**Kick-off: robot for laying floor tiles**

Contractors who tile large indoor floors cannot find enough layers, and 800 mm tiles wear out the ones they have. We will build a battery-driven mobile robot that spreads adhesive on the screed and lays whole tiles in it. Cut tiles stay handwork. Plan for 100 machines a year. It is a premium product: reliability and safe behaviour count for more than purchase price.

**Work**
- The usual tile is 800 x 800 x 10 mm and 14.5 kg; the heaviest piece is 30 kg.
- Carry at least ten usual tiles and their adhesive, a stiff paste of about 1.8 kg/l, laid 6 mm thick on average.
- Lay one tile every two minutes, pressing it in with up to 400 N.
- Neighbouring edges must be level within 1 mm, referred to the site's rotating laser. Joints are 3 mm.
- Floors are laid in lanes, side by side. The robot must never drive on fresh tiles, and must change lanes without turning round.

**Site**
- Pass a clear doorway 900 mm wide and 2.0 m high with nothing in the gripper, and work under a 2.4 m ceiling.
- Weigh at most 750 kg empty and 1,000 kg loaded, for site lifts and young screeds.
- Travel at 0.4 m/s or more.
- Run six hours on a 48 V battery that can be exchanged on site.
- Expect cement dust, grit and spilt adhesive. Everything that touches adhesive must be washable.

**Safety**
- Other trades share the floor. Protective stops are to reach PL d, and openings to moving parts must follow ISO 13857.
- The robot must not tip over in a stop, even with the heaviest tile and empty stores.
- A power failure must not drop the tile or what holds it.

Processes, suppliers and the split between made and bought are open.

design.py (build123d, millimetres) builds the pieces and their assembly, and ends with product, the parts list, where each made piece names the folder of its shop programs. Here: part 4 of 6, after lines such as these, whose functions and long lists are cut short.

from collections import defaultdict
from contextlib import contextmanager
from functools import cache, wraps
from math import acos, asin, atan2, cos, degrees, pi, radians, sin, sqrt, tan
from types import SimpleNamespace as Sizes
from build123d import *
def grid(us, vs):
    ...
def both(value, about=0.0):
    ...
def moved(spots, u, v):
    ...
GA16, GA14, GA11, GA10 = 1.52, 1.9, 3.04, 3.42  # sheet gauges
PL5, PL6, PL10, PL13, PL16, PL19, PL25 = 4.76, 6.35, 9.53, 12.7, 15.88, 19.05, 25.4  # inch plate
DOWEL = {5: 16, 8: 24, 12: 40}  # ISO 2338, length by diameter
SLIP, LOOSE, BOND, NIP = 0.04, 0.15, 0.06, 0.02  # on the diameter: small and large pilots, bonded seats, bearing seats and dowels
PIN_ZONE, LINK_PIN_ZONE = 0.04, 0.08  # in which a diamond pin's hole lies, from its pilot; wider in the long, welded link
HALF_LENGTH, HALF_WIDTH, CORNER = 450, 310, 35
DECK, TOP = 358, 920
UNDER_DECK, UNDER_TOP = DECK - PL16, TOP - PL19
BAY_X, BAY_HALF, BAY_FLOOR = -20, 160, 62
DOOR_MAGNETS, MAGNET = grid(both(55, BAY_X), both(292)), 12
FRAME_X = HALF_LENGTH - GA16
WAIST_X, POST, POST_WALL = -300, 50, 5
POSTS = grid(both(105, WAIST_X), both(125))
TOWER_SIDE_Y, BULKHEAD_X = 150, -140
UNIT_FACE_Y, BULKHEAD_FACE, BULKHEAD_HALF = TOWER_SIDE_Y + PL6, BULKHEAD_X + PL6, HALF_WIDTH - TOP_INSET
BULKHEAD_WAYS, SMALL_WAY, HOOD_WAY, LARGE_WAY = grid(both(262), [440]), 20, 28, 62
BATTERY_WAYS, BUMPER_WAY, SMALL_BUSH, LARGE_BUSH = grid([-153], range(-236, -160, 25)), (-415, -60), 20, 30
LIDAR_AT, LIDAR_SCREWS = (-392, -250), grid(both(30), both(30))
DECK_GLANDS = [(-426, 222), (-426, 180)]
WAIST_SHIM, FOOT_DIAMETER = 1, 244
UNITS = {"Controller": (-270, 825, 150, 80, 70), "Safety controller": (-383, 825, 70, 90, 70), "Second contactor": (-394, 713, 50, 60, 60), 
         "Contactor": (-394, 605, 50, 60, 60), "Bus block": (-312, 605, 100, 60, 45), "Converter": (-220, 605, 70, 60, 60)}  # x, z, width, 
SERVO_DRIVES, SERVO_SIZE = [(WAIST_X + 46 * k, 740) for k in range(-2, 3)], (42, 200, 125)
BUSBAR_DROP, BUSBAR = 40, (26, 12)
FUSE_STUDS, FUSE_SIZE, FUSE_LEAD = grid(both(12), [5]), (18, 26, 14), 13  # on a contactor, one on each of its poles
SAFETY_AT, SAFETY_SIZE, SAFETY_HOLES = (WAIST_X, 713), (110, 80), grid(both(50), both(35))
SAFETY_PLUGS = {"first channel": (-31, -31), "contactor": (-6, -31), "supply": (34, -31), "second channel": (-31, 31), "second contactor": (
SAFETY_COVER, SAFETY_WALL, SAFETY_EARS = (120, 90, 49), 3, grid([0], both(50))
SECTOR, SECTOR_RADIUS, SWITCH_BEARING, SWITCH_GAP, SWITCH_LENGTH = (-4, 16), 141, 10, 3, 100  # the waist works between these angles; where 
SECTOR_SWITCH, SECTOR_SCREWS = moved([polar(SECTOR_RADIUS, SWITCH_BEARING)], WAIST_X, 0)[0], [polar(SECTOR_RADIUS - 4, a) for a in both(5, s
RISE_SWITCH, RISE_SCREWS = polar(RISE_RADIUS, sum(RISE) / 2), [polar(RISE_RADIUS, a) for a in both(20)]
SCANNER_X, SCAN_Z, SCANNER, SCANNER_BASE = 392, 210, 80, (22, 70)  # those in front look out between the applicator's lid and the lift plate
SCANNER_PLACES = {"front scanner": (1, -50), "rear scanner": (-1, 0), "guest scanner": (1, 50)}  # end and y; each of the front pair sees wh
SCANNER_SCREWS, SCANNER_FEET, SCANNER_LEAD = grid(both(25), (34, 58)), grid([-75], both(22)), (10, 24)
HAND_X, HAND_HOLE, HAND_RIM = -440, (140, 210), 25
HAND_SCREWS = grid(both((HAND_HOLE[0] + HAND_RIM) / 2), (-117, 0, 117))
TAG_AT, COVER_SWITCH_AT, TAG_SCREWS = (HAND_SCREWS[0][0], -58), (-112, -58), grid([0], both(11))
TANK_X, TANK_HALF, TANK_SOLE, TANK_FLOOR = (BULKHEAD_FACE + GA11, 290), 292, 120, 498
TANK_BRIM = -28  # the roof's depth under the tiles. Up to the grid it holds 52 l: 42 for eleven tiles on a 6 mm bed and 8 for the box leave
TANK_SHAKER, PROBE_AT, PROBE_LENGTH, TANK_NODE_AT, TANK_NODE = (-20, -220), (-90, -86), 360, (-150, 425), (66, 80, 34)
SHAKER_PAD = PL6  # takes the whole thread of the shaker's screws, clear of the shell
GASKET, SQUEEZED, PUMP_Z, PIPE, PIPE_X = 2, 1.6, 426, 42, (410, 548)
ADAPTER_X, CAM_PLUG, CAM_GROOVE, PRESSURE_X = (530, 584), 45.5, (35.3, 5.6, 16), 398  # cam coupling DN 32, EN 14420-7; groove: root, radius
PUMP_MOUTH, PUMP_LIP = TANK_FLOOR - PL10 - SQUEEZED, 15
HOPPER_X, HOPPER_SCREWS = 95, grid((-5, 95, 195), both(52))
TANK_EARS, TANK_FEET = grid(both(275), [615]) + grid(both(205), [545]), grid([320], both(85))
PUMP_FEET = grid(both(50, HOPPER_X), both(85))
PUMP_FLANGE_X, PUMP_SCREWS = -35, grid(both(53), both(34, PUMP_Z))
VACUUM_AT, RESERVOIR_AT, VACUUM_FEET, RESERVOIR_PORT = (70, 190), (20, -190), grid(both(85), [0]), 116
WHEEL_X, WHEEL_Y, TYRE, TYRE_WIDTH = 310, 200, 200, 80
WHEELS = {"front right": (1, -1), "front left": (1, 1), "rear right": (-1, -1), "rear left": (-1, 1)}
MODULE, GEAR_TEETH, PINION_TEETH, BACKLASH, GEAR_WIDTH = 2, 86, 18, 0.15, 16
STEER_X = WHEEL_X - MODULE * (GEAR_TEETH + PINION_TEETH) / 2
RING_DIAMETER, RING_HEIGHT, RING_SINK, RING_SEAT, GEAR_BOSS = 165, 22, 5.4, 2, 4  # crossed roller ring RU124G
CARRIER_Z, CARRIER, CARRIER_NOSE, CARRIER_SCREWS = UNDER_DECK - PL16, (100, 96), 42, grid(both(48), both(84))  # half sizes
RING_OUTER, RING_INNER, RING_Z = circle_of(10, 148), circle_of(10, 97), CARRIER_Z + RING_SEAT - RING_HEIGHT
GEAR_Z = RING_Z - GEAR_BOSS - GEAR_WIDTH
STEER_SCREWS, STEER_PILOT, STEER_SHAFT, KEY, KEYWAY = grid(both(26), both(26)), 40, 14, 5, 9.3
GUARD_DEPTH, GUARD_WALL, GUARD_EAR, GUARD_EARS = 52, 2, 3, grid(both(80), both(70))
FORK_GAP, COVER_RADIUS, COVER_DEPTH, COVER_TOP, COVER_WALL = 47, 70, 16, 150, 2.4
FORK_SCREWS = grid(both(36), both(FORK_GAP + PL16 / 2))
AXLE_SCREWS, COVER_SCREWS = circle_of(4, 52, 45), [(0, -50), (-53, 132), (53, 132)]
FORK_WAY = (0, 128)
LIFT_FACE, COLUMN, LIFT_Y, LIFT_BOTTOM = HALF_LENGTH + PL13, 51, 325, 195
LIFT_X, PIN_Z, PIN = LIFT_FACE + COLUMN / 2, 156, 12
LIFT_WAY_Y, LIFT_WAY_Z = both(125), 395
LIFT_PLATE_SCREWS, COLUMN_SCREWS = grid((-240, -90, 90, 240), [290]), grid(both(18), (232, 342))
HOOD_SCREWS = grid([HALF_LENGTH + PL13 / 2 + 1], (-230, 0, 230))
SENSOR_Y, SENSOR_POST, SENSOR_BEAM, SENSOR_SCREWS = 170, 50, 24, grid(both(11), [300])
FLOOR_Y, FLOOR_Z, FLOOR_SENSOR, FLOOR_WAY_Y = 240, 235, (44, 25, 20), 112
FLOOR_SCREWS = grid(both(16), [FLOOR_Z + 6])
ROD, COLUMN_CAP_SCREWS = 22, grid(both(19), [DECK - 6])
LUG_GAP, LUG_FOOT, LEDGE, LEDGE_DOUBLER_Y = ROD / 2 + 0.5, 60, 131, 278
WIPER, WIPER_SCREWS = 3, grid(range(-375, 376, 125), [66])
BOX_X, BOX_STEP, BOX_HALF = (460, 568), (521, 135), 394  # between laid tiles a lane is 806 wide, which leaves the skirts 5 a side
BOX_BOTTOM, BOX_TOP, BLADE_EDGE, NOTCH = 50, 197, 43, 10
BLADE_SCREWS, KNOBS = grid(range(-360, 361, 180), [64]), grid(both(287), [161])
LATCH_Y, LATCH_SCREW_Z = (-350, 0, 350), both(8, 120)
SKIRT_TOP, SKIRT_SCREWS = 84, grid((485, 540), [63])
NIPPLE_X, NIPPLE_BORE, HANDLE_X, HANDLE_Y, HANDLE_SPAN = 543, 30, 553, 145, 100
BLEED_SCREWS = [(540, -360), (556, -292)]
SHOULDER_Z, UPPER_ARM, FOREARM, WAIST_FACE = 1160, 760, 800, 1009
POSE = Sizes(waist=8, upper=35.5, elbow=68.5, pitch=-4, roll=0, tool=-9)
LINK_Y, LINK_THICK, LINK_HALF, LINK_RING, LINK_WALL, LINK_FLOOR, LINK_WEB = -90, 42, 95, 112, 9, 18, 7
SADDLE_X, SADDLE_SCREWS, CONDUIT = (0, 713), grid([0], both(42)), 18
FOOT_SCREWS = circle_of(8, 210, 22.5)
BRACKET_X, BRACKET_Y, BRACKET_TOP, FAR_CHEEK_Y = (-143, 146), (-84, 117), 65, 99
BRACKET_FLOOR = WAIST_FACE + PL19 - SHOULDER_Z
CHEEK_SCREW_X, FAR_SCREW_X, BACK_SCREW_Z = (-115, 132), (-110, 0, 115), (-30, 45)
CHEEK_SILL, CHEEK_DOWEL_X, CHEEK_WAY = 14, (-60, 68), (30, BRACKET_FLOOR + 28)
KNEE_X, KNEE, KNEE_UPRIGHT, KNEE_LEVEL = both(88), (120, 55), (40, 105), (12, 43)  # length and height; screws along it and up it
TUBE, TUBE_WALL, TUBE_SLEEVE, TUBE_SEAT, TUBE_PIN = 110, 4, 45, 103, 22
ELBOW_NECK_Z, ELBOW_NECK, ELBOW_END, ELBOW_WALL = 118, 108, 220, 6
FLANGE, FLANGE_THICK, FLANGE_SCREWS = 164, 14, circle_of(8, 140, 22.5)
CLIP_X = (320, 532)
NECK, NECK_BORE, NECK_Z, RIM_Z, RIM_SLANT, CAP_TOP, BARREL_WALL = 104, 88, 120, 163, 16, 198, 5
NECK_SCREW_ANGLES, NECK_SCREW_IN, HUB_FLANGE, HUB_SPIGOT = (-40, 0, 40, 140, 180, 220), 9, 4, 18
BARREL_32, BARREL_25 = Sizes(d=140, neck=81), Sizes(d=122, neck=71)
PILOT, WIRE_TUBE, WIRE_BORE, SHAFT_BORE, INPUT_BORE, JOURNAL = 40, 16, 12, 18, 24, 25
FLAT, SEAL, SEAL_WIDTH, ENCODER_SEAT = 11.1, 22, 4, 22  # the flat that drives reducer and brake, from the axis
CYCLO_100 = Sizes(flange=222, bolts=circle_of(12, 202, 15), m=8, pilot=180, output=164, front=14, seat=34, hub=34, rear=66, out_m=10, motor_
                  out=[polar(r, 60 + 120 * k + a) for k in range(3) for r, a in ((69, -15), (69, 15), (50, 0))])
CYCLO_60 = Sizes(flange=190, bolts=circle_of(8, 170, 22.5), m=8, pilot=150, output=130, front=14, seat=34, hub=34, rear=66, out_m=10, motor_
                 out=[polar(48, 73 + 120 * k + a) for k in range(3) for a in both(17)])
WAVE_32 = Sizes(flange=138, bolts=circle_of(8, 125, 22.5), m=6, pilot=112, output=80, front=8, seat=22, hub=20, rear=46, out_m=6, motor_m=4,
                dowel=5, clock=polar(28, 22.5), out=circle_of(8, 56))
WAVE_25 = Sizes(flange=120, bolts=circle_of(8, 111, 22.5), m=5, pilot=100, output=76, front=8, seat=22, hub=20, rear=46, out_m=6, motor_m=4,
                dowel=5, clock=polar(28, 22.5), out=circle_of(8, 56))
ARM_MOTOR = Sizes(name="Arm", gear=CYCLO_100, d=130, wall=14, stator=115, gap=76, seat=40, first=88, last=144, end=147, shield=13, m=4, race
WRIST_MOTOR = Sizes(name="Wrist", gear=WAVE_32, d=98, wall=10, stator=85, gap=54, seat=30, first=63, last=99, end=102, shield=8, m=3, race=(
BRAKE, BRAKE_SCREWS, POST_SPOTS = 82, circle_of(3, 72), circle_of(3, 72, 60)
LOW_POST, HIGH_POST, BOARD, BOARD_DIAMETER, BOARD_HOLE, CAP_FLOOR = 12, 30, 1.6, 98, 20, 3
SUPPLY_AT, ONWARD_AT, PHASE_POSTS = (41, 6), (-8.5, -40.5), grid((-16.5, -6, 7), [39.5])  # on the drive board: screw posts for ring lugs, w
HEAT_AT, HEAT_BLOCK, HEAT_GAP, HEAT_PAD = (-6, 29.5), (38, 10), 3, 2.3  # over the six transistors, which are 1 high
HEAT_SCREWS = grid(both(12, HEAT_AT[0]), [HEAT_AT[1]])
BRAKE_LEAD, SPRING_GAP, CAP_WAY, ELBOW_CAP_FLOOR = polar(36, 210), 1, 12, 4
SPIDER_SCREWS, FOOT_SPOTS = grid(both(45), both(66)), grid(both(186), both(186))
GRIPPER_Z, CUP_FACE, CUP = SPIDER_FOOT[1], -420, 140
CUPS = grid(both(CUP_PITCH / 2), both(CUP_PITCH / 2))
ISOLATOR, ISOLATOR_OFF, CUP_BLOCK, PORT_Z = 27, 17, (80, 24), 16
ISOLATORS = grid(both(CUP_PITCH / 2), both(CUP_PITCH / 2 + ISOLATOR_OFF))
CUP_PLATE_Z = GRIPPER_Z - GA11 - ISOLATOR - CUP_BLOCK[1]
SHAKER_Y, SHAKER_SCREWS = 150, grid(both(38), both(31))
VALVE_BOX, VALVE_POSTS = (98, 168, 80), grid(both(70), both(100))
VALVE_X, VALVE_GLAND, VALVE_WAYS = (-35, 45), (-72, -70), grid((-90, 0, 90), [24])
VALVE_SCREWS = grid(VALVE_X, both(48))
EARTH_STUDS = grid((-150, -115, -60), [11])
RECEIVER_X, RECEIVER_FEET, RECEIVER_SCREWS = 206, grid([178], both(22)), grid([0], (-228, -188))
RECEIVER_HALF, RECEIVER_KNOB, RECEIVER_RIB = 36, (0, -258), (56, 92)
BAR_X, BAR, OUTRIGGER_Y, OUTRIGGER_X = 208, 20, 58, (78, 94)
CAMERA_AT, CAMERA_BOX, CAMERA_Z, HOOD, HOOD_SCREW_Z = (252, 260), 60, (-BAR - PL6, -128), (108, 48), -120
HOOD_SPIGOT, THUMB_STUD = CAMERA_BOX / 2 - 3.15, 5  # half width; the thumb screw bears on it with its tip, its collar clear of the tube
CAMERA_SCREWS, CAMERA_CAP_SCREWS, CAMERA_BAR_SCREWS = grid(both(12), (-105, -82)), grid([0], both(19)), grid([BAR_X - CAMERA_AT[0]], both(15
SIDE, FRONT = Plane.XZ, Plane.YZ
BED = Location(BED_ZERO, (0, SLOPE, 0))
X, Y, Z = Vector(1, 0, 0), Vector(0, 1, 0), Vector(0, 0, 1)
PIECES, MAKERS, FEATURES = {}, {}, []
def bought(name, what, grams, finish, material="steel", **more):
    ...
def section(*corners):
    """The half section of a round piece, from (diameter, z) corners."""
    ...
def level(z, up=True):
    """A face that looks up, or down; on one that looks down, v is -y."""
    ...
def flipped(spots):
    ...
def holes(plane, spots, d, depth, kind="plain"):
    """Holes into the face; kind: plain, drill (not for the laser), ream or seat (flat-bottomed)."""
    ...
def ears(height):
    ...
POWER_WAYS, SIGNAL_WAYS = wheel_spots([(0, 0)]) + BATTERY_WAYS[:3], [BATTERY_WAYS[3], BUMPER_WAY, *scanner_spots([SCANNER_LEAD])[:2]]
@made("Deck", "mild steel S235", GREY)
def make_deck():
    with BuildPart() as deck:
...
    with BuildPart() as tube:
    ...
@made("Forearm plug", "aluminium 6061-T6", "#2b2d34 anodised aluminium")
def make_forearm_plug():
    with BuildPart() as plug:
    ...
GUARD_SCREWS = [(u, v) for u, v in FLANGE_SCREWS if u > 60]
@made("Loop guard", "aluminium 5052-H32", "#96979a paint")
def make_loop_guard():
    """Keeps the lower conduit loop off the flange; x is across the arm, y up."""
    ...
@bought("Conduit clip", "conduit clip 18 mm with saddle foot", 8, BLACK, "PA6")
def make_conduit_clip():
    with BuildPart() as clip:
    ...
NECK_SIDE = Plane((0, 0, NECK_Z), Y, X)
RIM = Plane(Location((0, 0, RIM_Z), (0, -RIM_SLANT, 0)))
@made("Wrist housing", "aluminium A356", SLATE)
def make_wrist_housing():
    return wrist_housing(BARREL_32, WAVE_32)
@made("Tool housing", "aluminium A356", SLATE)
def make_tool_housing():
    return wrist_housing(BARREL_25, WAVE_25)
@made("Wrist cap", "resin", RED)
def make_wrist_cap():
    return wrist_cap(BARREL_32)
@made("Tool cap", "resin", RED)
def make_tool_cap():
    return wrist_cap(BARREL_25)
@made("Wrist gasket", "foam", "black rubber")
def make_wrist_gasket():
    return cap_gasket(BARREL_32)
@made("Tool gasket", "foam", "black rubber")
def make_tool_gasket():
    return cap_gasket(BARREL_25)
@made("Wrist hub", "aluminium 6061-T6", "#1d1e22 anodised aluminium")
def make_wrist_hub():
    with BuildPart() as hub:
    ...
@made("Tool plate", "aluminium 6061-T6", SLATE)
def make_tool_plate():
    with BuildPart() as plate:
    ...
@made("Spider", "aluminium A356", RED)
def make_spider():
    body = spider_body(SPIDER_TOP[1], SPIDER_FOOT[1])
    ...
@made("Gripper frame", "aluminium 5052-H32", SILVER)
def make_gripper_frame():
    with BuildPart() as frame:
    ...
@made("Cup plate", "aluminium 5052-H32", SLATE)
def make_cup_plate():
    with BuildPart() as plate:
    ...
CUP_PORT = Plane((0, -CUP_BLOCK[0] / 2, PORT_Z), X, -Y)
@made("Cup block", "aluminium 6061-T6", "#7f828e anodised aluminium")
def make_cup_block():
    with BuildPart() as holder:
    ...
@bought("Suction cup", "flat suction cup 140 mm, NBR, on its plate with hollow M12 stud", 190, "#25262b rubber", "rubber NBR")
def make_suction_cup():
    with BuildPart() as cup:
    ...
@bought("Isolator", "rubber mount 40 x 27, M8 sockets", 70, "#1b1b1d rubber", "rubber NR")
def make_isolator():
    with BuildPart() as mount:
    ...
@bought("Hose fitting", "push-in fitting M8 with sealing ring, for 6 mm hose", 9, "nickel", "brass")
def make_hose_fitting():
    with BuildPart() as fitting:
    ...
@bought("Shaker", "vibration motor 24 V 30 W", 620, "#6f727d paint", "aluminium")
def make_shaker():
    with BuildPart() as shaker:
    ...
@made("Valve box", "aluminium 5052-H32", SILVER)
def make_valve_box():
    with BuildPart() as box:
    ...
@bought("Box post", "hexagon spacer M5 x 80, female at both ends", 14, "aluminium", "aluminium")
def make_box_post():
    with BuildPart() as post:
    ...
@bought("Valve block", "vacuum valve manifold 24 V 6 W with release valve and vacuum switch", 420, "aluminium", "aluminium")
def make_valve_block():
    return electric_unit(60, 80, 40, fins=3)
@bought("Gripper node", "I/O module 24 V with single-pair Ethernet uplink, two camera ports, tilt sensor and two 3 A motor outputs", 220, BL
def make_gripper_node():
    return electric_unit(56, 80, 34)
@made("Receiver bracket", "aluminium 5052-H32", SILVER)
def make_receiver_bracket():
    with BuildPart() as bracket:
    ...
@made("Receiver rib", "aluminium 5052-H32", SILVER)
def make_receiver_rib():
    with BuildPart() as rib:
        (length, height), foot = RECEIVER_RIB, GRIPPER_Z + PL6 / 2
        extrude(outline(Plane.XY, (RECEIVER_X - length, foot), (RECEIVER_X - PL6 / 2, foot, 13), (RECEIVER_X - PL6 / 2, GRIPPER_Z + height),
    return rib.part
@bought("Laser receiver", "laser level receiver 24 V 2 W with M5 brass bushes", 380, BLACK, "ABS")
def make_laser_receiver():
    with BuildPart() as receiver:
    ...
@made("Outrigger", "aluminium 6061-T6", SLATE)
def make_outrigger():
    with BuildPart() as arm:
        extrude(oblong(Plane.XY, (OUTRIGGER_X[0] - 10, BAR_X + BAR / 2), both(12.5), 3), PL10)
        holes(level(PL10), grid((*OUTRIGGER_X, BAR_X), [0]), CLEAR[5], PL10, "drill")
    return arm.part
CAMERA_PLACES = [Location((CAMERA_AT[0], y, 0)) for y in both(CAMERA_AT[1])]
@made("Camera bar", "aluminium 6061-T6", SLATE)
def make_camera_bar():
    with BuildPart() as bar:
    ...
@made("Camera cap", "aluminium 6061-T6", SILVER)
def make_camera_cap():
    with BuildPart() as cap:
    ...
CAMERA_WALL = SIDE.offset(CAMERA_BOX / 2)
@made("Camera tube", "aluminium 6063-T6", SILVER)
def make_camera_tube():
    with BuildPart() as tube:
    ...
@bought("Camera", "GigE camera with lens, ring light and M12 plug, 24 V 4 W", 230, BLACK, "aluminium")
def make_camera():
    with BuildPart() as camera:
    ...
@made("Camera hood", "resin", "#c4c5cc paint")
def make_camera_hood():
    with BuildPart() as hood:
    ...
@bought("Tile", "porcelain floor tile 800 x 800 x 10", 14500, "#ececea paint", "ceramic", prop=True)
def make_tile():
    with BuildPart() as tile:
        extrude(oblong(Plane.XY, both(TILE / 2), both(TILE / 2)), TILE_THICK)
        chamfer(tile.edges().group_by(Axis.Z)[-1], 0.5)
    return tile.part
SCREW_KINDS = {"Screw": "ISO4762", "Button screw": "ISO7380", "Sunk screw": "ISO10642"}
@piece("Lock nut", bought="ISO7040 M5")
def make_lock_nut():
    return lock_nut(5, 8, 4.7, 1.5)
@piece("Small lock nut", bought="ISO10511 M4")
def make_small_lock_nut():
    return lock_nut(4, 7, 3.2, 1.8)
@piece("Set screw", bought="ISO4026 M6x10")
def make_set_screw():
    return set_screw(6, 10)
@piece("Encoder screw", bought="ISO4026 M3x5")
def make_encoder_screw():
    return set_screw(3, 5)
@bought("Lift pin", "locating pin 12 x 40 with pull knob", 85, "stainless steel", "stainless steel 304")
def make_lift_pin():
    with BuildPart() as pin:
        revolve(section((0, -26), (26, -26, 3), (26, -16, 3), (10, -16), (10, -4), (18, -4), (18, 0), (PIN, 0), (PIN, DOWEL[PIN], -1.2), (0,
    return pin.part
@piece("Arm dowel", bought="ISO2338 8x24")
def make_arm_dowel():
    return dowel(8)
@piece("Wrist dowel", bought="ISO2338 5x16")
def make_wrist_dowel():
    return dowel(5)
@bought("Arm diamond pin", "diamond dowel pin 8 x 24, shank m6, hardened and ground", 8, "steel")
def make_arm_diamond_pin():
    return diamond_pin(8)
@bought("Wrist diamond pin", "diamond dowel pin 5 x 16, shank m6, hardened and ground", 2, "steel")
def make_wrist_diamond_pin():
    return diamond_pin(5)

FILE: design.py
def grommet(bore, hole, sheet):
    """Sits in a sheet that lies under z = 0, and is pushed in from above."""
    with BuildPart() as collar:
        revolve(section((bore, -sheet - 2.5), (hole - 1, -sheet - 2.5), (hole + 1.6, -sheet), (hole, -sheet), (hole, 0), (hole + 6, 0), (hole + 6, 2, 1), (bore, 2, 1)), Axis.Z)
    return collar.part


@bought("Small grommet", "rubber grommet 14 x 20 for 1.5 to 2 mm sheet", 2, "black rubber", "rubber EPDM")
def make_small_grommet():
    return grommet(14, SMALL_WAY, GA14)


@bought("Hood grommet", "rubber grommet 22 x 28 for 2 mm sheet", 3, "black rubber", "rubber EPDM")
def make_hood_grommet():
    return grommet(22, HOOD_WAY, GA14)


def bulkhead_grommet(way):
    """Its membrane is pierced by each cable that passes the bulkhead there."""
    blank, middle = grommet(0, LARGE_WAY, PL6), Vector(BULKHEAD_X, *way)
    with BuildPart() as membrane:
        add(blank)
        for lead in CABLES:
            spots = [Vector(at) - middle for _, at, _ in lead["through"]]
            for a, b in zip(spots, spots[1:]):
                at = a + (b - a) * (a.X / (a.X - b.X)) if a.X * b.X < 0 else None
                if at is not None and at.length < LARGE_WAY / 2:
                    holes(level(2), [(at.Y, at.Z)], lead["d"] + 0.2, PL6 + 5)
    return membrane.part


@bought("Right grommet", "membrane cable entry 62 for 6 mm plate, IP65, for twelve cables", 25, "black rubber", "rubber EPDM")
def make_right_grommet():
    return bulkhead_grommet(BULKHEAD_WAYS[0])


@bought("Left grommet", "membrane cable entry 62 for 6 mm plate, IP65, for eight cables", 25, "black rubber", "rubber EPDM")
def make_left_grommet():
    return bulkhead_grommet(BULKHEAD_WAYS[1])


@bought("Lead grommet", "membrane grommet 4 x 12 for 3 mm walls, IP67", 1, "black rubber", "rubber EPDM")
def make_lead_grommet():
    return grommet(4.2, CAP_WAY, SAFETY_WALL)


@bought("Cap grommet", "rubber grommet 9 x 12 for 3 mm walls", 1, "black rubber", "rubber EPDM")
def make_cap_grommet():
    return grommet(9, CAP_WAY, CAP_FLOOR)


def bush(bore, hole, length, collar):
    """Pushed into a thick plate from above, 0.4 tight."""
    with BuildPart() as sleeve:
        revolve(section((bore, -length), (hole + 0.4, -length, -0.8), (hole + 0.4, 0), (collar, 0), (collar, 1.5, 0.6), (bore, 1.5)), Axis.Z)
    return sleeve.part


@bought("Small bush", "rubber cable bush 16 x 20 x 15", 2, "black rubber", "rubber EPDM")
def make_small_bush():
    return bush(16, SMALL_BUSH, 15, 24)


@bought("Large bush", "rubber cable bush 27 x 30 x 15", 3, "black rubber", "rubber EPDM")
def make_large_bush():
    return bush(27, LARGE_BUSH, 15, 32)


@bought("Power bush", "membrane cable bush 20 x 15, IP65, for cables of 7 to 10", 4, "black rubber", "rubber EPDM")
def make_power_bush():
    return bush(10.2, SMALL_BUSH, 15, 24)


@bought("Signal bush", "membrane cable bush 20 x 15, IP65, for cables of 3 to 5", 5, "black rubber", "rubber EPDM")
def make_signal_bush():
    return bush(5.2, SMALL_BUSH, 15, 24)


@bought("Blanking plug", "rubber blanking plug for a 12 mm hole", 1, "black rubber", "rubber EPDM")
def make_blanking_plug():
    return bush(0, WIRE_BORE, 6, 15)


# ======================================================================== where everything goes, in the order of assembly
PLACES, BODIES, JOINS, JOINTS, COUPLES, DRIVES, LOOPS, CABLES = defaultdict(list), defaultdict(list), [], [], [], [], [], []
BENCHES = [[]]


def located(place):
    return place.location if isinstance(place, Plane) else place


def numbers(vector):
    return [round(v, 6) for v in vector]

class Link:
    """A moving body, and a frame on it in which pieces are placed."""

    def __init__(self, body, frame=Location()):
        self.body, self.frame = body, frame

    def at(self, place, body=None):
        return Link(body or self.body, self.frame * located(place))

    def point(self, *xyz):
        return (self.frame * Pos(*xyz)).position

    def way(self, direction):
        return (self.point(*direction) - self.point(0, 0, 0)).normalized()

    def via(self, *points):
        return [(self.body, self.point(*p)) for p in points]

    def add(self, name, place=Location()):
        PLACES[name].append(self.frame * located(place))
        BODIES[self.body].append(f"{name}-{len(PLACES[name])}")
        return BODIES[self.body][-1]

    def step(self, copies, way, travel):
        BENCHES[-1].append({"put": list(copies), "from": numbers(self.way(way)), "travel": travel})
        return copies

    def put(self, name, place=Location(), way=Z, travel=100):
        return self.step([self.add(name, place)], way, travel)[0]

    def put_all(self, name, plane, spots, travel=40):
        return self.step([self.add(name, located(plane) * Pos(u, v)) for u, v in spots], Plane(located(plane)).z_dir, travel)

    def screws(self, m, length, plane, spots, kind="Screw", then=()):
        """Those that get no lock nut go in with medium thread locker."""
        name = f"{kind} M{m}x{length}"
        PIECES[name] = {"bought": f"{SCREW_KINDS[kind]} M{m}x{length}", "finish": "blackened steel" if kind == "Screw" else "stainless steel"}
        copies = self.put_all(name, plane, spots, length + 15)
        if then:
            BENCHES[-1][-1] = {"put": copies, "path": [numbers(move) for move in (Vector(BENCHES[-1][-1]["from"]) * (length + 15), *then)]}

    @contextmanager
    def aside(self, name, way, travel, path=None):
        """Built on the bench, then put in as one."""
        BENCHES.append([])
        yield
        steps = BENCHES.pop()
        BENCHES[-1].append({"group": name, "steps": steps})
        self.step([f"@{name}"], way, travel)
        if path:
            BENCHES[-1][-1] = {"put": [f"@{name}"], "path": path}

    def joint(self, name, moves, kind="hinge", axis=Z, **more):
        JOINTS.append({"name": name, "type": kind, "on": self.body, "moves": moves, "at": numbers(self.point(0, 0, 0)), "axis": numbers(self.way(axis)), **more})


def join(how, copy, *others):
    JOINS.extend([copy, other, how] for other in others)


def lay(d, finish, stations):
    CABLES.append({"d": d, "finish": finish, "through": [[body, numbers(at), numbers(way.normalized())] for body, at, way in stations]})


def cable(d, *runs, finish="black rubber"):
    """A cable along straight runs, bent at a little over three diameters."""
    spots = [spot for run in runs for spot in run]
    stations = [(*spots[0], spots[1][1] - spots[0][1])]
    for (_, last), (body, at), (_, following) in zip(spots, spots[1:], spots[2:]):
        before, after = (at - last).normalized(), (following - at).normalized()
        reach = 3.05 * d * tan(radians(before.get_angle(after)) / 2)
        ends = [(body, at - before * reach, before), (body, at + after * reach, after)]
        stations += [end for end in ends[:1 + (reach > 1)] if (end[1] - stations[-1][1]).length > 1]
    lay(d, finish, stations + [(*spots[-1], spots[-1][1] - spots[-2][1])])


def hose(d, *runs):
    """A conduit or hose that sweeps smoothly through its points."""
    spots = [spot for run in runs for spot in run]
    steps = [b[1] - a[1] for a, b in zip(spots, spots[1:])]
    ways = [steps[0], *[a / a.length ** 2 + b / b.length ** 2 for a, b in zip(steps, steps[1:])], steps[-1]]
    lay(d, "#141415 rubber", [(*spot, way) for spot, way in zip(spots, ways)])


ORANGE, BLUE = "#d9731a rubber", "#2a62b8 rubber"
BUTTON, SUNK = "Button screw", "Sunk screw"
frame = Link("frame")
BODIES["frame"] = []

# ---- Welded chassis and tower (MIG), from the inside wherever a cover lies against them
deck = frame.put("Deck", Pos(0, 0, UNDER_DECK))
bay = frame.put("Battery bay", Pos(BAY_X, 0, BAY_FLOOR), -Z)
join("weld", deck, bay)
SKINS = {-1: SIDE.offset(HALF_WIDTH - GA10), 1: SIDE.offset(-HALF_WIDTH)}
for side, skin in SKINS.items():
    join("weld", frame.put("Bay frame", skin, side * Y), deck, bay)
    join("weld", frame.put("Front skirt", skin, side * Y), deck)
join("weld", frame.put("Rear skirt", way=-Z), deck)
join("weld", frame.put("Front wall", FRONT.offset(HALF_LENGTH - PL13), X), deck)
posts = frame.put_all("Tower post", level(DECK), POSTS)
tower_plate = frame.put("Tower plate", Pos(0, 0, UNDER_TOP))
join("weld", deck, *posts)
join("weld", tower_plate, *posts)
CONTROL_FACE, DRIVE_FACE = SIDE.offset(UNIT_FACE_Y), Plane((0, UNIT_FACE_Y, 0), -X, Y)
join("weld", frame.put("Control plate", SIDE.offset(TOWER_SIDE_Y), -Y), *posts[::2])
join("weld", frame.put("Drive plate", SIDE.offset(-UNIT_FACE_Y), Y), *posts[1::2])
join("weld", frame.put("Bulkhead", way=X), deck, tower_plate)
join("weld", frame.put("Rear frame", FRONT.offset(-FRAME_X), -X), deck, tower_plate)
join("weld", frame.put("Front frame"), deck)
for name, way in zip(("Right grommet", "Left grommet"), BULKHEAD_WAYS):
    join("snap", "Bulkhead-1", *frame.put_all(name, FRONT.offset(BULKHEAD_FACE), [way], 20))
join("press", deck, *frame.put_all("Power bush", level(DECK), POWER_WAYS, 20), *frame.put_all("Signal bush", level(DECK), SIGNAL_WAYS, 20))
join("glue", bay, *frame.step([frame.add("Door magnet", Pos(x, y, BAY_FLOOR)) for x, y in DOOR_MAGNETS], -Z, 20))
join("press", tower_plate, *frame.put_all("Small bush", level(UNDER_TOP, False), flipped([LIDAR_AT]), 20))

# ---- Adhesive pump
PUMP_AXIS, auger = Plane((0, 0, PUMP_Z), Y, X), Link("pump rotor")
with frame.aside("pump", Z, 0, path=[[0, 0, 5], [0, -600, 0]]):
    frame.step([frame.add("Pump"), auger.add("Pump rotor", PUMP_AXIS)], Z, 100)
    gearmotor = frame.step([frame.add("Pump motor"), auger.add("Pump shaft", PUMP_AXIS)], -X, 90)
    frame.screws(8, 20, FRONT.offset(PUMP_FLANGE_X + 10), PUMP_SCREWS)
frame.screws(10, 25, level(DECK + 12), PUMP_FEET)
frame.at(PUMP_AXIS.offset(-72)).joint("pump", auger.body)
DRIVES.append({"joint": "pump", "by": gearmotor, "rated": 28, "peak": 60, "speed": 1200})

# ---- Wheel modules
TYRES = []
for corner, (sx, sy) in WHEELS.items():
    mount = frame.at(Pos(sx * WHEEL_X, sy * WHEEL_Y, 0))
    fork, wheel = Link(f"{corner} fork", mount.frame), Link(f"{corner} wheel", mount.frame * Pos(0, 0, TYRE / 2))
    axle = fork.at(Pos(0, 0, TYRE / 2))
    cheeks = [axle.at(Rot(0, 0, turn) * SIDE.offset(FORK_GAP).location) for turn in (0, 180)]
    carrier = mount.at(Location((0, 0, CARRIER_Z), (0, 0, 90 - 90 * sx)))
    with frame.aside(f"{corner} module", -Z, 350, path=[[-20, 0, 0], [0, 0, -350]] if sx < 0 else None):
        *hub, tyre = axle.step([axle.add("Hub motor", SIDE), wheel.add("Hub drum", SIDE), wheel.add("Tyre", SIDE)], Z, 100)
        TYRES.append(tyre)
        for cheek in cheeks:
            plate = cheek.put("Fork cheek")
            cheek.screws(8, 25, level(PL16), AXLE_SCREWS)
            if cheek is cheeks[0]:
                join("press", plate, *cheek.put_all("Large bush", level(PL16), [FORK_WAY], 20))
        guard = carrier.at(level(0, False))
        guard.put("Gear guard", way=-Z)
        gear = fork.put("Steering gear", Pos(0, 0, GEAR_Z))
        fork.screws(8, 30, level(GEAR_Z + GEAR_WIDTH - 0.2), FORK_SCREWS, SUNK)
        for cheek in cheeks:
            cheek.put("Wheel cover", Pos(0, 0, PL16), travel=40)
            cheek.screws(4, 12, level(PL16 + COVER_WALL), COVER_SCREWS)
        with mount.aside(f"{corner} carrier", Z, 60):
            carrier.put("Wheel carrier")
            fork.step([link.add(name, Pos(0, 0, RING_Z)) for link, name in ((mount, "Ring outer"), (fork, "Ring inner"))], -Z, 40)
            mount.screws(5, 25, level(RING_Z + RING_SINK, False), RING_OUTER)
        fork.screws(5, 25, level(RING_Z + RING_HEIGHT - RING_SINK), RING_INNER)
        guard.screws(4, 10, level(GUARD_EAR), GUARD_EARS, BUTTON)
    mount.screws(10, 30, level(DECK), CARRIER_SCREWS)
    stand = frame.at(Pos(sx * STEER_X, sy * WHEEL_Y, UNDER_DECK))
    shaft = stand.at(Rot(0, 0, 180 / PINION_TEETH), f"{corner} pinion")
    with stand.aside(f"{corner} steering", Z, 90):
        motor = stand.step([stand.add("Steering motor"), shaft.add("Steering shaft")], Z, 60)
        pinion = shaft.put("Steering pinion", Pos(0, 0, GEAR_Z - 1 - UNDER_DECK), -Z, 40)
        shaft.put("End washer", Pos(0, 0, GEAR_Z - 1 - UNDER_DECK), -Z, 20)
        shaft.screws(5, 10, level(GEAR_Z - 3 - UNDER_DECK, False), [(0, 0)], BUTTON)
    stand.screws(5, 20, level(8), STEER_SCREWS, then=[170 * Z, 250 * sy * Y])
    mount.at(Pos(0, 0, RING_Z + RING_HEIGHT / 2)).joint(f"{corner} steer", fork.body, range=[-95, 95])
    stand.joint(f"{corner} pinion", shaft.body)
    axle.joint(f"{corner} wheel", wheel.body, axis=Y)
    COUPLES.append({"follows": f"{corner} pinion", "drive": f"{corner} steer", "ratio": -GEAR_TEETH / PINION_TEETH, "between": [pinion, gear]})
    DRIVES.append({"joint": f"{corner} steer", "by": motor, "rated": 90, "peak": 200, "speed": 45})
    DRIVES.append({"joint": f"{corner} wheel", "by": hub, "rated": 55, "peak": 130, "speed": 290, "brake": True})

# ---- Low scanners under both ends of the deck
SCANNERS = {name: frame.at(Location((end * SCANNER_X, y, SCAN_Z), (0, 0, 90 - 90 * end))) for name, (end, y) in SCANNER_PLACES.items()}
for name, scanner in SCANNERS.items():
    with scanner.aside(name, -Z, 200):
        scanner.put("Scanner bracket")
        scanner.put("Scanner", way=X)
        scanner.screws(5, 14, Plane((-SCANNER / 2 - PL5, 0, 0), -Y, -X), SCANNER_SCREWS)
    scanner.screws(6, 16, level(UNDER_DECK - SCAN_Z - PL5, False), SCANNER_FEET)


# ---- The six arm drives are built alike
def arm_drive(name, reducer, motor, fixed, turning, ratio, rating):
    """Reducer, motor, brake, encoders and board; fixed and turning share the joint's axis."""
    size, rotor, kind = REDUCERS[reducer][0], Link(f"{name} rotor", fixed.frame), motor.name
    floor, brake, board = size.rear + motor.wall, brake_face(motor), board_level(motor)
    bearing = lambda z, way: fixed.step([fixed.add(f"{kind} bearing outer", Pos(0, 0, z)), rotor.add(f"{kind} bearing inner", Pos(0, 0, z))], way, 120)
    _, output, cam = fixed.step([fixed.add(f"{reducer} case"), turning.add(f"{reducer} output"), rotor.add(f"{reducer} input")], Z, 100)
    join("press", rotor.put("Tube seal", Pos(0, 0, size.hub + 1), travel=40), cam)
    with fixed.aside(f"{name} stator", Z, 60):
        housing, winding = fixed.put(f"{kind} motor housing"), fixed.put(f"{kind} stator")
    fixed.screws(size.motor_m, 25 if motor is ARM_MOTOR else 20, level(floor), motor_screws(size))
    with fixed.aside(f"{name} rotor set", Z, 160):  # each bearing is pressed on by its inner ring; the set then slides in, and out again for service
        shaft, magnets = rotor.put(f"{kind} rotor shaft"), rotor.put(f"{kind} rotor", travel=120)
        front, rear = bearing(floor - motor.race[1], -Z), bearing(motor.end - 2, Z)
    fixed.put(f"{kind} bearing spring", Pos(0, 0, motor.end - 2 + motor.race[1]))
    fixed.put(f"{kind} end shield")
    fixed.screws(motor.m, 25 if motor.m > 3 else 16, level(brake), shield_screws(motor))
    unit = "Brake" if motor is ARM_MOTOR else "Wrist brake"
    fixed.step([fixed.add(unit, Pos(0, 0, brake)), rotor.add(f"{unit} disc", Pos(0, 0, brake))], Z, 60)
    fixed.screws(4, 30 if motor is ARM_MOTOR else 25, level(brake + motor.brake), BRAKE_SCREWS)
    encoder = rotor.at(Pos(0, 0, brake + motor.brake + 1))
    encoder.put("Motor encoder", travel=30)
    encoder.put_all("Encoder screw", hub_side(ENCODER_SEAT - NIP), [(0, 0)], 10)
    tube = turning.put(f"{kind} wire tube", travel=board + 20)
    fixed.put_all("Short standoff", level(board - LOW_POST), POST_SPOTS)
    fixed.put("Drive board", Pos(0, 0, board), travel=30)
    encoder = turning.at(Pos(0, 0, board + 4))
    encoder.put("Output encoder", travel=50)
    encoder.put_all("Encoder screw", hub_side(WIRE_TUBE), [(0, 0)], 10)
    fixed.put_all("Long standoff", level(board + BOARD), POST_SPOTS)
    join("glue", tube, output)
    join("glue", housing, winding)
    join("glue", shaft, magnets)
    join("press", shaft, front[1], rear[1])
    if name in ("shoulder", "elbow", "tool"):  # no cable runs through these
        join("press", tube, *turning.put_all("Blanking plug", level(0, False), [(0, 0)], 20))
    reach, bow = motor.lead[0], BOARD_DIAMETER / 2 + motor.lead[1]  # the three phases go round the board's edge to their posts
    cable(motor.lead[1] - 1.5, fixed.via((0, reach, motor.last), (0, reach, board - 23), (0, bow, board - 4), (-3, PHASE_POSTS[1][1] + 7, board + 11)), finish=ORANGE)
    cable(3, fixed.via((*BRAKE_LEAD, brake + motor.brake), (*BRAKE_LEAD, board)))
    fixed.at(Pos(0, 0, floor)).joint(rotor.body, rotor.body)
    COUPLES.append({"follows": rotor.body, "drive": name, "ratio": ratio, "between": [cam, output], "unit": True})
    DRIVES.append({"joint": name, "by": [winding, magnets], **dict(zip(("rated", "peak", "speed"), rating)), "brake": True})


def pin_tolerance(depth, *pins, zone=PIN_ZONE):
    """The diamond pins' holes, placed from the face that lies on the reducer and from the pilot; depth: a level within them."""
    return {"datums": [[-PILOT / 2 - 3, 0, 0], [0, 0, depth]], "features": [{"at": [round(x, 2), round(y, 2), depth], "size": "H7", "position": zone} for x, y in pins]}


def clock_pin(turning, size, holder):
    """Pressed into the link on the bench, its lands across the line to the pilot; it slides into the reducer's output."""
    x, y = size.clock
    name = "Arm diamond pin" if size.dowel == CYCLO_100.dowel else "Wrist diamond pin"
    join("press", holder, turning.put(name, Location((x, y, 0), (0, 0, degrees(atan2(y, x)))), travel=30))


def flange_screws(fixed, size):
    fixed.screws(size.m, 35 if size.m == 8 else 25, level(size.front, False), size.bolts)


def capped(fixed, name, motor, floor=CAP_FLOOR):
    if motor is ARM_MOTOR:
        with fixed.aside(f"{name.lower()} {len(PLACES[name]) + 1}", Z, 100):
            cap, sink = fixed.put(name), fixed.put("Heat block", Pos(0, 0, cap_level(motor)), -Z)
            fixed.screws(4, 12, level(cap_level(motor) + floor), HEAT_SCREWS)
            join("glue", sink, fixed.put("Heat pad", Pos(0, 0, cap_level(motor) - HIGH_POST + HEAT_GAP), -Z))
    else:  # at 12 A a wrist's board loses 2 W, and needs no sink
        cap = fixed.put(name, travel=100)
    fixed.screws(3, 10, level(cap_level(motor) + floor), POST_SPOTS)
    return cap


def motor_cap(fixed):
    """The cap of a motor that stands free, over its sealing tape, with a grommet in each cable hole."""
    join("glue", fixed.put("Cap seal"), f"Arm end shield-{len(PLACES['Arm end shield'])}")
    cap, top = capped(fixed, "Motor cap", ARM_MOTOR), level(cap_level(ARM_MOTOR) + CAP_FLOOR)
    join("snap", cap, *fixed.put_all("Cap grommet", top, [SUPPLY_AT, (0, 0)], 15))


waist = Link("waist", Location((WAIST_X, 0, 0), (0, 0, POSE.waist)))
shoulder = waist.at(Pos(0, 0, SHOULDER_Z))
upper = shoulder.at(Rot(0, -POSE.upper, 0), "upper arm")
fore = upper.at(Location((UPPER_ARM, 0, 0), (0, POSE.elbow, 0)), "forearm")
WRIST_Y = FOREARM_Y - NECK_Z
wrist = fore.at(Location((FOREARM, WRIST_Y - HUB_FLANGE - BARREL_32.neck, 0), (0, POSE.pitch, 0)), "wrist")
head = wrist.at(Location((NECK_Z + HUB_FLANGE + BARREL_25.neck, 0, 0), (POSE.roll, 0, 0)), "wrist head")
gripper = head.at(Location((0, 0, -NECK_Z), (0, 0, POSE.tool)), "gripper")
SIDEWAYS = Plane((0, LINK_Y, 0), X, Y)
j1, j1_out = frame.at(Pos(WAIST_X, 0) * level(WAIST_FACE, False).location), waist.at(level(WAIST_FACE, False))
j2, j2_out = shoulder.at(SIDEWAYS), upper.at(SIDEWAYS)
j3, j3_out = fore.at(SIDEWAYS), upper.at(Pos(UPPER_ARM, 0) * SIDEWAYS.location)
j4, j4_out = fore.at(Plane((FOREARM, WRIST_Y, 0), -X, Y)), wrist.at(Plane((0, HUB_FLANGE + BARREL_32.neck, 0), Z, Y))
j5, j5_out = wrist.at(Plane((NECK_Z, 0, 0), Y, -X)), head.at(Plane((-HUB_FLANGE - BARREL_25.neck, 0, 0), Y, -X))
j6, j6_out = head.at(Plane((0, 0, -NECK_Z), -X, Z)), gripper

# ---- Waist, lidar and glands on the tower plate
join("glue", frame.put("Waist shim", Pos(WAIST_X, 0, TOP)), tower_plate)
frame.put("Waist base", Pos(WAIST_X, 0, TOP + WAIST_SHIM))
for x, y in FOOT_SCREWS:
    frame.screws(12, 40, level(UNDER_TOP, False), [(WAIST_X + x, -y)], then=[(-x, -y, -130), -300 * X])
j1.joint("waist", "waist", axis=-Z, range=[-170 - POSE.waist, 170 - POSE.waist])
with j1.aside("waist drive", -Z, 260):
    arm_drive("waist", "Large reducer", ARM_MOTOR, j1, j1_out, 161, (1200, 1800, 60))
    motor_cap(j1)
flange_screws(j1, CYCLO_100)
frame.put("Lidar", Pos(*LIDAR_AT, TOP))
frame.at(Pos(*LIDAR_AT)).screws(6, 30, level(UNDER_TOP, False), LIDAR_SCREWS)
frame.put_all("Gland", level(TOP), DECK_GLANDS)
SWITCH_FACE = WAIST_FACE - PL10 - SWITCH_GAP
frame.put_all("Sector switch", level(SWITCH_FACE), [SECTOR_SWITCH], 110)
frame.put_all("Switch nut", level(TOP), [SECTOR_SWITCH], 90)
BENCHES[-1].append({"put": [frame.add("Switch nut", Pos(*SECTOR_SWITCH) * level(UNDER_TOP, False).location)], "path": [[0, 0, -200], [-400, 0, 0]]})

# ---- Electrics on the tower's sides
controls, servos = frame.at(CONTROL_FACE), frame.at(DRIVE_FACE)
for unit, (x, z, _, height, _) in UNITS.items():
    controls.put("Contactor" if unit == "Second contactor" else unit, Pos(x, z))
    controls.screws(5, 10, level(4), moved(ears(height), x, z))
safety = controls.at(Pos(*SAFETY_AT))
safety.put_all("Short standoff", Plane.XY, SAFETY_HOLES)
safety.put("Safety board", Pos(0, 0, LOW_POST))
safety.screws(3, 8, level(LOW_POST + BOARD), SAFETY_HOLES)
join("glue", safety.put("Safety gasket", travel=30), "Control plate-1")
with safety.aside("safety cover", Z, 60):
    join("snap", safety.put("Safety cover"), *safety.put_all("Lead grommet", level(SAFETY_COVER[2]), SAFETY_PLUGS.values(), 15))
safety.screws(5, 55, level(SAFETY_COVER[2]), SAFETY_EARS)
FUSES = {"charge": ("Charge fuse", "Contactor", 0), "battery": ("Precharge fuse", "Second contactor", 0), "bus": ("Precharge fuse", "Second contactor", 1)}  # fuse, unit, pole
for name, unit, pole in FUSES.values():
    x, z, *_, depth = UNITS[unit]
    controls.put_all(name, level(depth), moved([FUSE_STUDS[pole]], x, z))
    controls.screws(5, 20, level(depth + FUSE_SIZE[2]), moved([FUSE_STUDS[pole]], x, z))
for x, z in SERVO_DRIVES:
    servos.put("Servo drive", Pos(-x, z))
    servos.screws(5, 10, level(4), moved(ears(SERVO_SIZE[1]), -x, z))
servos.put("Busbar", Pos(0, 0, SERVO_SIZE[2]))
servos.screws(5, 20, level(SERVO_SIZE[2] + BUSBAR[1]), BUSBAR_SCREWS)

# ---- Vacuum set and tank
for unit, at in (("Vacuum pump", VACUUM_AT), ("Reservoir", RESERVOIR_AT)):
    frame.put(unit, Pos(*at, DECK))
    frame.screws(6, 16, level(DECK + 6), moved(VACUUM_FEET, *at))
frame.put_all("Vacuum switch", level(DECK + RESERVOIR_PORT), [RESERVOIR_AT])
tank_node = frame.at(FRONT.offset(BULKHEAD_FACE).location * Pos(*TANK_NODE_AT))
tank_node.put("Tank node", travel=40)
tank_node.screws(5, 10, level(4), ears(TANK_NODE[1]))
frame.put("Tank gasket", Pos(HOPPER_X, 0, PUMP_MOUTH))
bed = frame.at(BED)
hand_hole, tank_side = bed.at(Pos(HAND_X, 0, TANK_BRIM + GA14)), frame.at(Plane((*TANK_SHAKER, TANK_FLOOR - TANK_SHAKER[1] - TANK_SOLE), X, (0, -1, -1)))
with frame.aside("tank", Z, 0, path=[[60, 0, 0], [0, 0, 620]]):  # TIG
    shell = frame.put("Tank shell")
    roof = bed.put("Tank roof", Pos(0, 0, TANK_BRIM))
    end = frame.put("Tank front", way=X)
    join("weld", shell, roof, end, frame.put("Tank back", FRONT.offset(BULKHEAD_FACE), -X), frame.put("Tank flange", Pos(HOPPER_X, 0, TANK_FLOOR - PL10), -Z), tank_side.put("Shaker pad"))
    join("weld", shell, frame.put("Probe boss", Pos(*PROBE_AT, TANK_FLOOR - PL10), -Z))
    join("weld", roof, end, "Tank back-1", hand_hole.put("Hand hole ring"))
    join("glue", roof, bed.put("Roof gasket", Pos(0, 0, TANK_BRIM + GA14)))
    frame.put_all("Level probe", level(TANK_FLOOR - PL10, False), flipped([PROBE_AT]), PROBE_LENGTH + 10)
    tank_side.put("Shaker", Pos(0, 0, SHAKER_PAD))  # runs with the pump, and keeps the paste sliding
    tank_side.screws(5, 10, level(SHAKER_PAD + 5), SHAKER_SCREWS)
    hand_hole.put("Hand hole gasket", Pos(0, 0, PL10))
    hand_hole.put("Hand hole cover", Pos(0, 0, PL10 + SQUEEZED))
    hand_hole.screws(6, 14, level(PL10 + SQUEEZED + PL5), HAND_SCREWS, BUTTON)
    for name, at, z, length in (("Cover tag", TAG_AT, PL10 + SQUEEZED + PL5, 8), ("Cover switch", COVER_SWITCH_AT, PL10, 16)):
        hand_hole.put(name, Pos(*at, z))
        hand_hole.screws(4, length, level(z + length / 2), moved(TAG_SCREWS, *at), BUTTON)
for x, y in HOPPER_SCREWS:  # a long driver reaches them from below, through the deck
    frame.screws(8, 25, level(PUMP_MOUTH - PUMP_LIP, False), [(x, -y)], then=[(0, 1.5 * y, 0), 560 * X])
join("press", deck, *frame.put_all("Blanking plug", level(DECK), HOPPER_SCREWS, 15))
frame.put_all("Pressure sensor", level(PUMP_Z + 42), [(PRESSURE_X, 0)], 30)
for y, z in TANK_EARS:
    frame.screws(6, 10, FRONT.offset(TANK_X[0]), [(y, z)], BUTTON, then=[(0, y, 0)])
frame.screws(8, 12, level(DECK + GA11), TANK_FEET, BUTTON)

# ---- Lifts
lift = frame.at(FRONT.offset(LIFT_FACE))
under_wall = frame.at(Plane((HALF_LENGTH, 0, 0), -Y, -X))
with lift.aside("lift plate", Z, 100):
    join("press", lift.put("Lift plate", Pos(0, 0, -PL13)), *lift.put_all("Small bush", Plane.XY, grid(both(FLOOR_WAY_Y), [FLOOR_Z]), 20))
    for y in both(FLOOR_Y):
        under_wall.put("Floor sensor", Pos(y, 0))
        under_wall.screws(4, 30, level(FLOOR_SENSOR[2]), moved(FLOOR_SCREWS, y, 0))
lift.screws(10, 25, Plane.XY, LIFT_PLATE_SCREWS)
for y in both(SENSOR_Y):
    lift.put("Sensor post", Pos(y, 0))
    lift.put("Height sensor", Pos(y, 0, SENSOR_POST))
    lift.screws(5, 90, level(SENSOR_POST + 30), moved(SENSOR_SCREWS, y, 0))
RODS = {}
for side, hand in ((-1, "Right"), (1, "Left")):
    column = frame.at(Pos(LIFT_X, side * LIFT_Y, 0))
    RODS[side] = rod = column.at(Pos(0, 0, PIN_Z), f"{hand.lower()} rod")
    cylinder = column.step([column.add("Lift cylinder"), rod.add("Lift rod", Rot(0, 0, 90 + 90 * side)), column.add(f"{hand} lift motor")], X, 120)
    column.screws(5, 55, FRONT.offset(COLUMN / 2 - 6), COLUMN_SCREWS)
    column.screws(5, 8, COLUMN_SIDES[side], COLUMN_CAP_SCREWS, BUTTON)
    column.at(Pos(0, 0, LIFT_BOTTOM + 60)).joint(f"{hand.lower()} lift", rod.body, "slide", range=[-48, 8])
    DRIVES.append({"joint": f"{hand.lower()} lift", "by": cylinder[:2], "rated": 1000, "peak": 2000, "speed": 20, "brake": True})
join("snap", frame.put("Lift hood", way=X), *frame.put_all("Hood grommet", level(DECK + GA14), grid([LIFT_X], LIFT_WAY_Y), 15))
frame.screws(5, 10, level(DECK + GA14), HOOD_SCREWS, BUTTON)

# ---- Applicator box
box, BOX_FACE = Link("applicator"), FRONT.offset(BOX_X[1])
with box.aside("applicator", -Z, 0, path=[[0, 0, -42], [200, 0, 0]]):  # TIG
    back = box.put("Box back")
    doublers = {side: box.put("Ledge doubler", Pos(0, side * (LEDGE_DOUBLER_Y + BOX_HALF - PL5) / 2, LEDGE)) for side in (-1, 1)}
    for side, name in ((-1, "Pivot lug"), (1, "Slotted lug")):
        join("weld", doublers[side], back, *[box.put(name, Plane((x, side * LIFT_Y, PIN_Z), Y, X)) for x in (LIFT_X - LUG_GAP - PL6, LIFT_X + LUG_GAP)])
    face = box.put("Box front", BOX_FACE.offset(-PL5), X)
    for side, inner in ((-1, BOX_HALF - PL5), (1, -BOX_HALF)):
        join("weld", box.put("Box end", SIDE.offset(inner), side * Y), back, face, doublers[side])
    box.put("Blade", BOX_FACE.offset(-PL5 - GA11), -Z, 160)
    box.put("Blade clamp", BOX_FACE.offset(-PL5 - GA11 - PL6), -Z, 160)
    box.screws(5, 14, BOX_FACE, BLADE_SCREWS)
    box.put_all("Knob", BOX_FACE, KNOBS)
    for side, inner in ((-1, BOX_HALF), (1, -BOX_HALF - 4)):
        box.put("Box skirt", SIDE.offset(inner), side * Y)
        box.screws(4, 10, Plane((0, side * (BOX_HALF + 4), 0), -side * X, side * Y), [(-side * x, z) for x, z in SKIRT_SCREWS], BUTTON)
    box.put("Wiper", WIPER_FACE, -X)
    box.put("Wiper strip", WIPER_FACE.offset(WIPER), -X)
    box.screws(4, 10, WIPER_FACE.offset(WIPER + GA11), WIPER_SCREWS, BUTTON)
    with box.aside("lid", Z, 60):
        lid = box.put("Box lid", Pos(0, 0, BOX_TOP))
        nipple = box.put("Hose nipple", Pos(NIPPLE_X, 0, BOX_TOP + GA11))
        join("weld", lid, nipple)
        join("press", nipple, box.put("Hose seal", Pos(NIPPLE_X, 0, BOX_TOP + GA11 + 64)))
        for y in both(HANDLE_Y):
            box.put("Handle", Pos(HANDLE_X, y, BOX_TOP + GA11))
            box.screws(5, 10, level(BOX_TOP, False), grid([HANDLE_X], both(HANDLE_SPAN / 2, y)), BUTTON)
        box.put_all("Thumb screw", level(BOX_TOP + GA11), BLEED_SCREWS, 15)  # they let the air out at the first filling
    join("rests", lid, back, face)
    for y in LATCH_Y:
        box.put("Latch", Pos(BOX_X[1], y, 0), X)
        box.screws(4, 6, BOX_FACE.offset(2), grid([y], LATCH_SCREW_Z), BUTTON)
for side, rod in RODS.items():  # two set screws and two pins free the box for washing
    rod.put("Lift pin", FRONT.offset(-LUG_GAP - PL6 - 0.5), -X, 42)
    rod.put_all("Set screw", Plane((0, side * 16, 0), X, side * Y), [(0, 0)], 20)
RODS[-1].joint("applicator level", "applicator", axis=X, range=[-5, 5])  # set by the difference of the two lifts
LOOPS.append({"between": ["applicator", RODS[1].body], "at": numbers(RODS[1].point(0, 0, 0)), "axis": [1, 0, 0], "type": "slot", "along": [0, 1, 0]})

# ---- Shoulder and upper arm
with waist.aside("shoulder plate", Z, 60):
    plate = waist.put("Shoulder plate", Pos(0, 0, WAIST_FACE))
    clock_pin(j1_out, CYCLO_100, plate)
    join("press", plate, *waist.put_all("Arm dowel", level(WAIST_FACE + PL19 - 12), grid(CHEEK_DOWEL_X, [CHEEK_Y])))
    join("press", shoulder.put("Far cheek", SIDE.offset(-FAR_CHEEK_Y - PL16)), *shoulder.put_all("Small bush", SIDE.offset(-FAR_CHEEK_Y), [CHEEK_WAY], 20))
    waist.screws(8, 25, level(WAIST_FACE + 8.5, False), grid(FAR_SCREW_X, [-FAR_CHEEK_Y - PL16 / 2]))
    for x in KNEE_X:
        waist.put("Shoulder knee", Plane((x - PL19 / 2, CHEEK_Y + PL25 / 2, WAIST_FACE + PL19), Y, X))
    waist.screws(10, 30, level(WAIST_FACE + 10.5, False), flipped(KNEE_FEET))
    waist.put("Sector cam", Pos(0, 0, WAIST_FACE), -Z)
    waist.screws(5, 20, level(WAIST_FACE - PL10 + 0.2, False), flipped(SECTOR_SCREWS), SUNK)
waist.screws(10, 25, level(WAIST_FACE + PL19 - 10.5), CYCLO_100.out)
shoulder.put("Shoulder cheek", SIDE.offset(-CHEEK_Y - PL25 / 2))
shoulder.screws(10, 30, level(BRACKET_FLOOR + CHEEK_SILL), grid(CHEEK_SCREW_X, [CHEEK_Y]))
shoulder.screws(10, 35, SIDE.offset(PL25 / 2 - CHEEK_Y - 10.5), KNEE_SCREWS)
shoulder.put("Shoulder back", FRONT.offset(BRACKET_X[0] - PL10), -X)
shoulder.screws(6, 20, Plane((BRACKET_X[0] - PL10, 0, 0), -Y, -X), [(-y, z) for y, z in BACK_SCREWS])
rise_switch = shoulder.at(SIDE.offset(-LINK_Y - PL5 - SWITCH_GAP).location * Pos(*RISE_SWITCH))
rise_switch.put("Sector switch", travel=SWITCH_LENGTH + 10)
shoulder.put_all("Switch nut", SIDE.offset(PL25 / 2 - CHEEK_Y), [RISE_SWITCH])
shoulder.put_all("Switch nut", Plane((0, CHEEK_Y + PL25 / 2, 0), X, Y), flipped([RISE_SWITCH]), 60)
j2.joint("shoulder", "upper arm", range=[-180 + POSE.upper, POSE.upper])
with j2.aside("shoulder drive", -Z, 260):
    arm_drive("shoulder", "Large reducer", ARM_MOTOR, j2, j2_out, -161, (1200, 1800, 60))
    motor_cap(j2)
flange_screws(j2, CYCLO_100)
link = upper.at(SIDE.offset(-LINK_Y))

with link.aside("upper link", Z, 100):  # TIG
    channel = link.put("Upper link")
    join("weld", channel, link.put("Link cover", Pos(0, 0, LINK_THICK)))
    clock_pin(j2_out, CYCLO_100, channel)
    clock_pin(j3_out, CYCLO_60, channel)
    link.put("Rise cam", way=-Z)
    link.screws(5, 10, level(0.2 - PL5, False), RISE_SCREWS, SUNK)
link.screws(10, 25, level(LINK_FLOOR - 10.5), CYCLO_100.out)

# ---- Elbow and forearm
j3_out.joint("elbow", "forearm", range=[-150 - POSE.elbow, 150 - POSE.elbow])
with j3.aside("elbow", Z, 60):
    j3.put("Elbow housing")
    with j3.aside("elbow drive", -Z, 240):
        arm_drive("elbow", "Elbow reducer", ARM_MOTOR, j3, j3_out, 121, (700, 1350, 90))
    flange_screws(j3, CYCLO_60)
    join("glue", j3.put("Elbow gasket", Pos(0, 0, ELBOW_END), travel=30), "Elbow housing-1")
    capped(j3, "Elbow cap", ARM_MOTOR, ELBOW_CAP_FLOOR)
    j3.put_all("Eye bolt", EYE_FACE, [(0, 0)])
    j3.put_all("Gland", GLAND_FACE, [(0, 0)])
link.screws(10, 25, level(LINK_FLOOR - 10.5), moved(flipped(CYCLO_60.out), UPPER_ARM, 0))
for x in SADDLE_X:
    link.put("Conduit saddle", Pos(x, 0, LINK_FLOOR))
    link.screws(5, 25, level(LINK_FLOOR + 12), moved(SADDLE_SCREWS, x, 0))
along = fore.at(Plane((0, FOREARM_Y, 0), Y, X))
with along.aside("forearm tube", Z, 60):  # bonded with epoxy
    join("glue", along.put("Forearm tube"), along.put("Forearm flange", Pos(0, 0, ELBOW_NECK), -Z), along.put("Forearm plug", Location((0, 0, FOREARM - BARREL_32.neck), (180, 0, 90))))
    for side, z in grid((-1, 1), (TUBE_X[0] + TUBE_PIN, TUBE_X[1] - TUBE_PIN)):
        join("press", "Forearm tube-1", along.put("Wrist dowel", Plane((0, side * (TUBE / 2 - DOWEL[5]), z), Z, side * Y), side * Y, 30))
along.screws(8, 25, level(ELBOW_NECK + FLANGE_THICK), [spot for spot in FLANGE_SCREWS if spot not in GUARD_SCREWS])
along.put("Loop guard", Pos(0, 0, ELBOW_NECK + FLANGE_THICK))
along.screws(8, 30, level(ELBOW_NECK + FLANGE_THICK + PL5), GUARD_SCREWS)
for x in CLIP_X:
    clip = fore.at(Pos(x, FOREARM_Y, 0))
    clip.put("Conduit clip", way=-Z)
    clip.screws(4, 8, level(-TUBE / 2 - 3, False), [(-14, 0)], BUTTON)

# ---- Wrist
WRISTS = [("wrist pitch", j4, j4_out, "Wrist", BARREL_32, -120, (230, 459, 120), [-180, 180]),
          ("wrist roll", j5, j5_out, "Wrist", BARREL_32, -120, (230, 459, 120), [-85, 120]),  # at -91 a leg of the spider would meet the pitch joint's cap
          ("tool", j6, j6_out, "Tool", BARREL_25, -100, (140, 204, 120), [-180, 180])]
for name, fixed, turning, kind, barrel, ratio, rating, limits in WRISTS:
    fixed.joint(name, turning.body, range=limits)
    with fixed.aside(f"{name} joint", -X, 60):
        housing = fixed.put(f"{kind} housing")
        with fixed.aside(f"{name} drive", -Z, 200):
            arm_drive(name, f"{kind} reducer", WRIST_MOTOR, fixed, turning, ratio, rating)
        flange_screws(fixed, REDUCERS[f"{kind} reducer"][0])
        join("glue", fixed.put(f"{kind} gasket", RIM, travel=70), housing)
        capped(fixed, f"{kind} cap", WRIST_MOTOR)
        if kind == "Wrist":
            with turning.aside(f"{name} hub", -Z, 100):
                clock_pin(turning, WAVE_32, turning.put("Wrist hub"))
            turning.screws(6, 20, level(-8, False), WAVE_32.out)
    for face in radial(NECK - 0.8, barrel.neck - NECK_SCREW_IN):
        fixed.at(NECK_SIDE).screws(5, 16, face, [(0, 0)], SUNK)

# ---- Gripper
with gripper.aside("spider", -Z, 60):
    gripper.put("Spider")
    with gripper.aside("tool plate", Z, 100):
        clock_pin(j6_out, WAVE_25, gripper.put("Tool plate"))
    gripper.screws(8, 20, Plane.XY, SPIDER_SCREWS, BUTTON)
    for y in both(OUTRIGGER_Y):
        gripper.put("Outrigger", Pos(0, y))
    gripper.screws(5, 16, level(PL10), grid(OUTRIGGER_X, both(OUTRIGGER_Y)), BUTTON)
    gripper.put("Camera bar", Pos(BAR_X, 0), -Z, 40)
    gripper.screws(5, 20, level(PL10), grid([BAR_X], both(OUTRIGGER_Y)), BUTTON)
    for k, place in enumerate(CAMERA_PLACES):
        cap, camera = gripper.at(place), gripper.at(place * Rot(0, 0, 180 * k))
        with cap.aside(f"camera {k + 1}", -Z, 60):
            tube = camera.put("Camera tube")
            camera.put("Camera", travel=130)
            camera.screws(3, 8, CAMERA_WALL, CAMERA_SCREWS, BUTTON)
            cap.put("Camera cap")
            cap.screws(3, 12, level(-BAR), CAMERA_CAP_SCREWS)
            join("glue", camera.put("Camera hood", way=-Z), tube)
        cap.screws(5, 25, Plane.XY, CAMERA_BAR_SCREWS)
        cap.put_all("Thumb screw", Plane.XY, [(BAR_X - CAMERA_AT[0], 0)], 15)
        cap.put_all("Thumb screw", Plane((-HOOD_SPIGOT - THUMB_STUD, 0, HOOD_SCREW_Z), Y, -X), [(0, 0)], 15)
gripper.screws(6, 20, level(-PL10, False), WAVE_25.out)
table, cups = gripper.at(Pos(0, 0, GRIPPER_Z)), gripper.at(Pos(0, 0, CUP_PLATE_Z))
with gripper.aside("cup frame", -Z, 200):
    table.put("Gripper frame")
    for unit, x in zip(("Valve block", "Gripper node"), VALVE_X):
        table.put(unit, Pos(x, 0))
    table.screws(5, 14, level(4), VALVE_SCREWS)
    table.put_all("Lock nut", level(-GA11, False), VALVE_SCREWS, 20)
    table.put_all("Box post", Plane.XY, VALVE_POSTS)
    with gripper.aside("receiver bracket", Z, 100):  # TIG
        join("weld", gripper.put("Receiver bracket"), *[gripper.put("Receiver rib", SIDE.offset(y), side * Y) for side, y in ((-1, RECEIVER_HALF), (1, -RECEIVER_HALF - GA11))])
    table.screws(5, 16, level(PL6), RECEIVER_FEET)
    table.put_all("Lock nut", level(-GA11, False), RECEIVER_FEET, 20)
    table.screws(5, 12, level(-GA11, False), VALVE_POSTS, BUTTON)
    with table.aside("valve box", Z, 100):
        join("snap", table.put("Valve box"), *table.put_all("Small grommet", FRONT.offset(VALVE_BOX[0]), VALVE_WAYS, 15))
        table.put_all("Gland", level(VALVE_BOX[2] + GA14), [VALVE_GLAND])
        table.put_all("Gland nut", level(VALVE_BOX[2], False), flipped([VALVE_GLAND]))
        table.screws(5, 10, FRONT.offset(VALVE_BOX[0]), EARTH_STUDS, BUTTON)  # for the cables' shields
        table.put_all("Lock nut", Plane((VALVE_BOX[0] - GA14, 0, 0), Y, -X), flipped(EARTH_STUDS), 15)
    table.screws(5, 10, level(VALVE_BOX[2] + GA14), VALVE_POSTS, BUTTON)
    gripper.put("Laser receiver", way=-X, travel=30)
    gripper.screws(5, 14, FRONT.offset(RECEIVER_X), RECEIVER_SCREWS)
    gripper.put_all("Knob", FRONT.offset(RECEIVER_X), [RECEIVER_KNOB])
    table.step([table.add("Isolator", Pos(x, y, -GA11 - ISOLATOR)) for x, y in ISOLATORS], -Z, 40)
    table.screws(8, 12, Plane.XY, ISOLATORS, BUTTON)
table.screws(8, 16, level(-GA11, False), FOOT_SPOTS, BUTTON)
for x, y in CUPS:
    holder = cups.at(Location((x, y, 0), (0, 0, 0 if y > 0 else 180)))
    with holder.aside(f"cup block {x:+.0f} {y:+.0f}", -Z, 40):
        holder.put("Cup block")
        holder.put_all("Hose fitting", CUP_PORT, [(0, 0)], 25)
    holder.screws(8, 25, level(8.5, False), [(0, -ISOLATOR_OFF)])
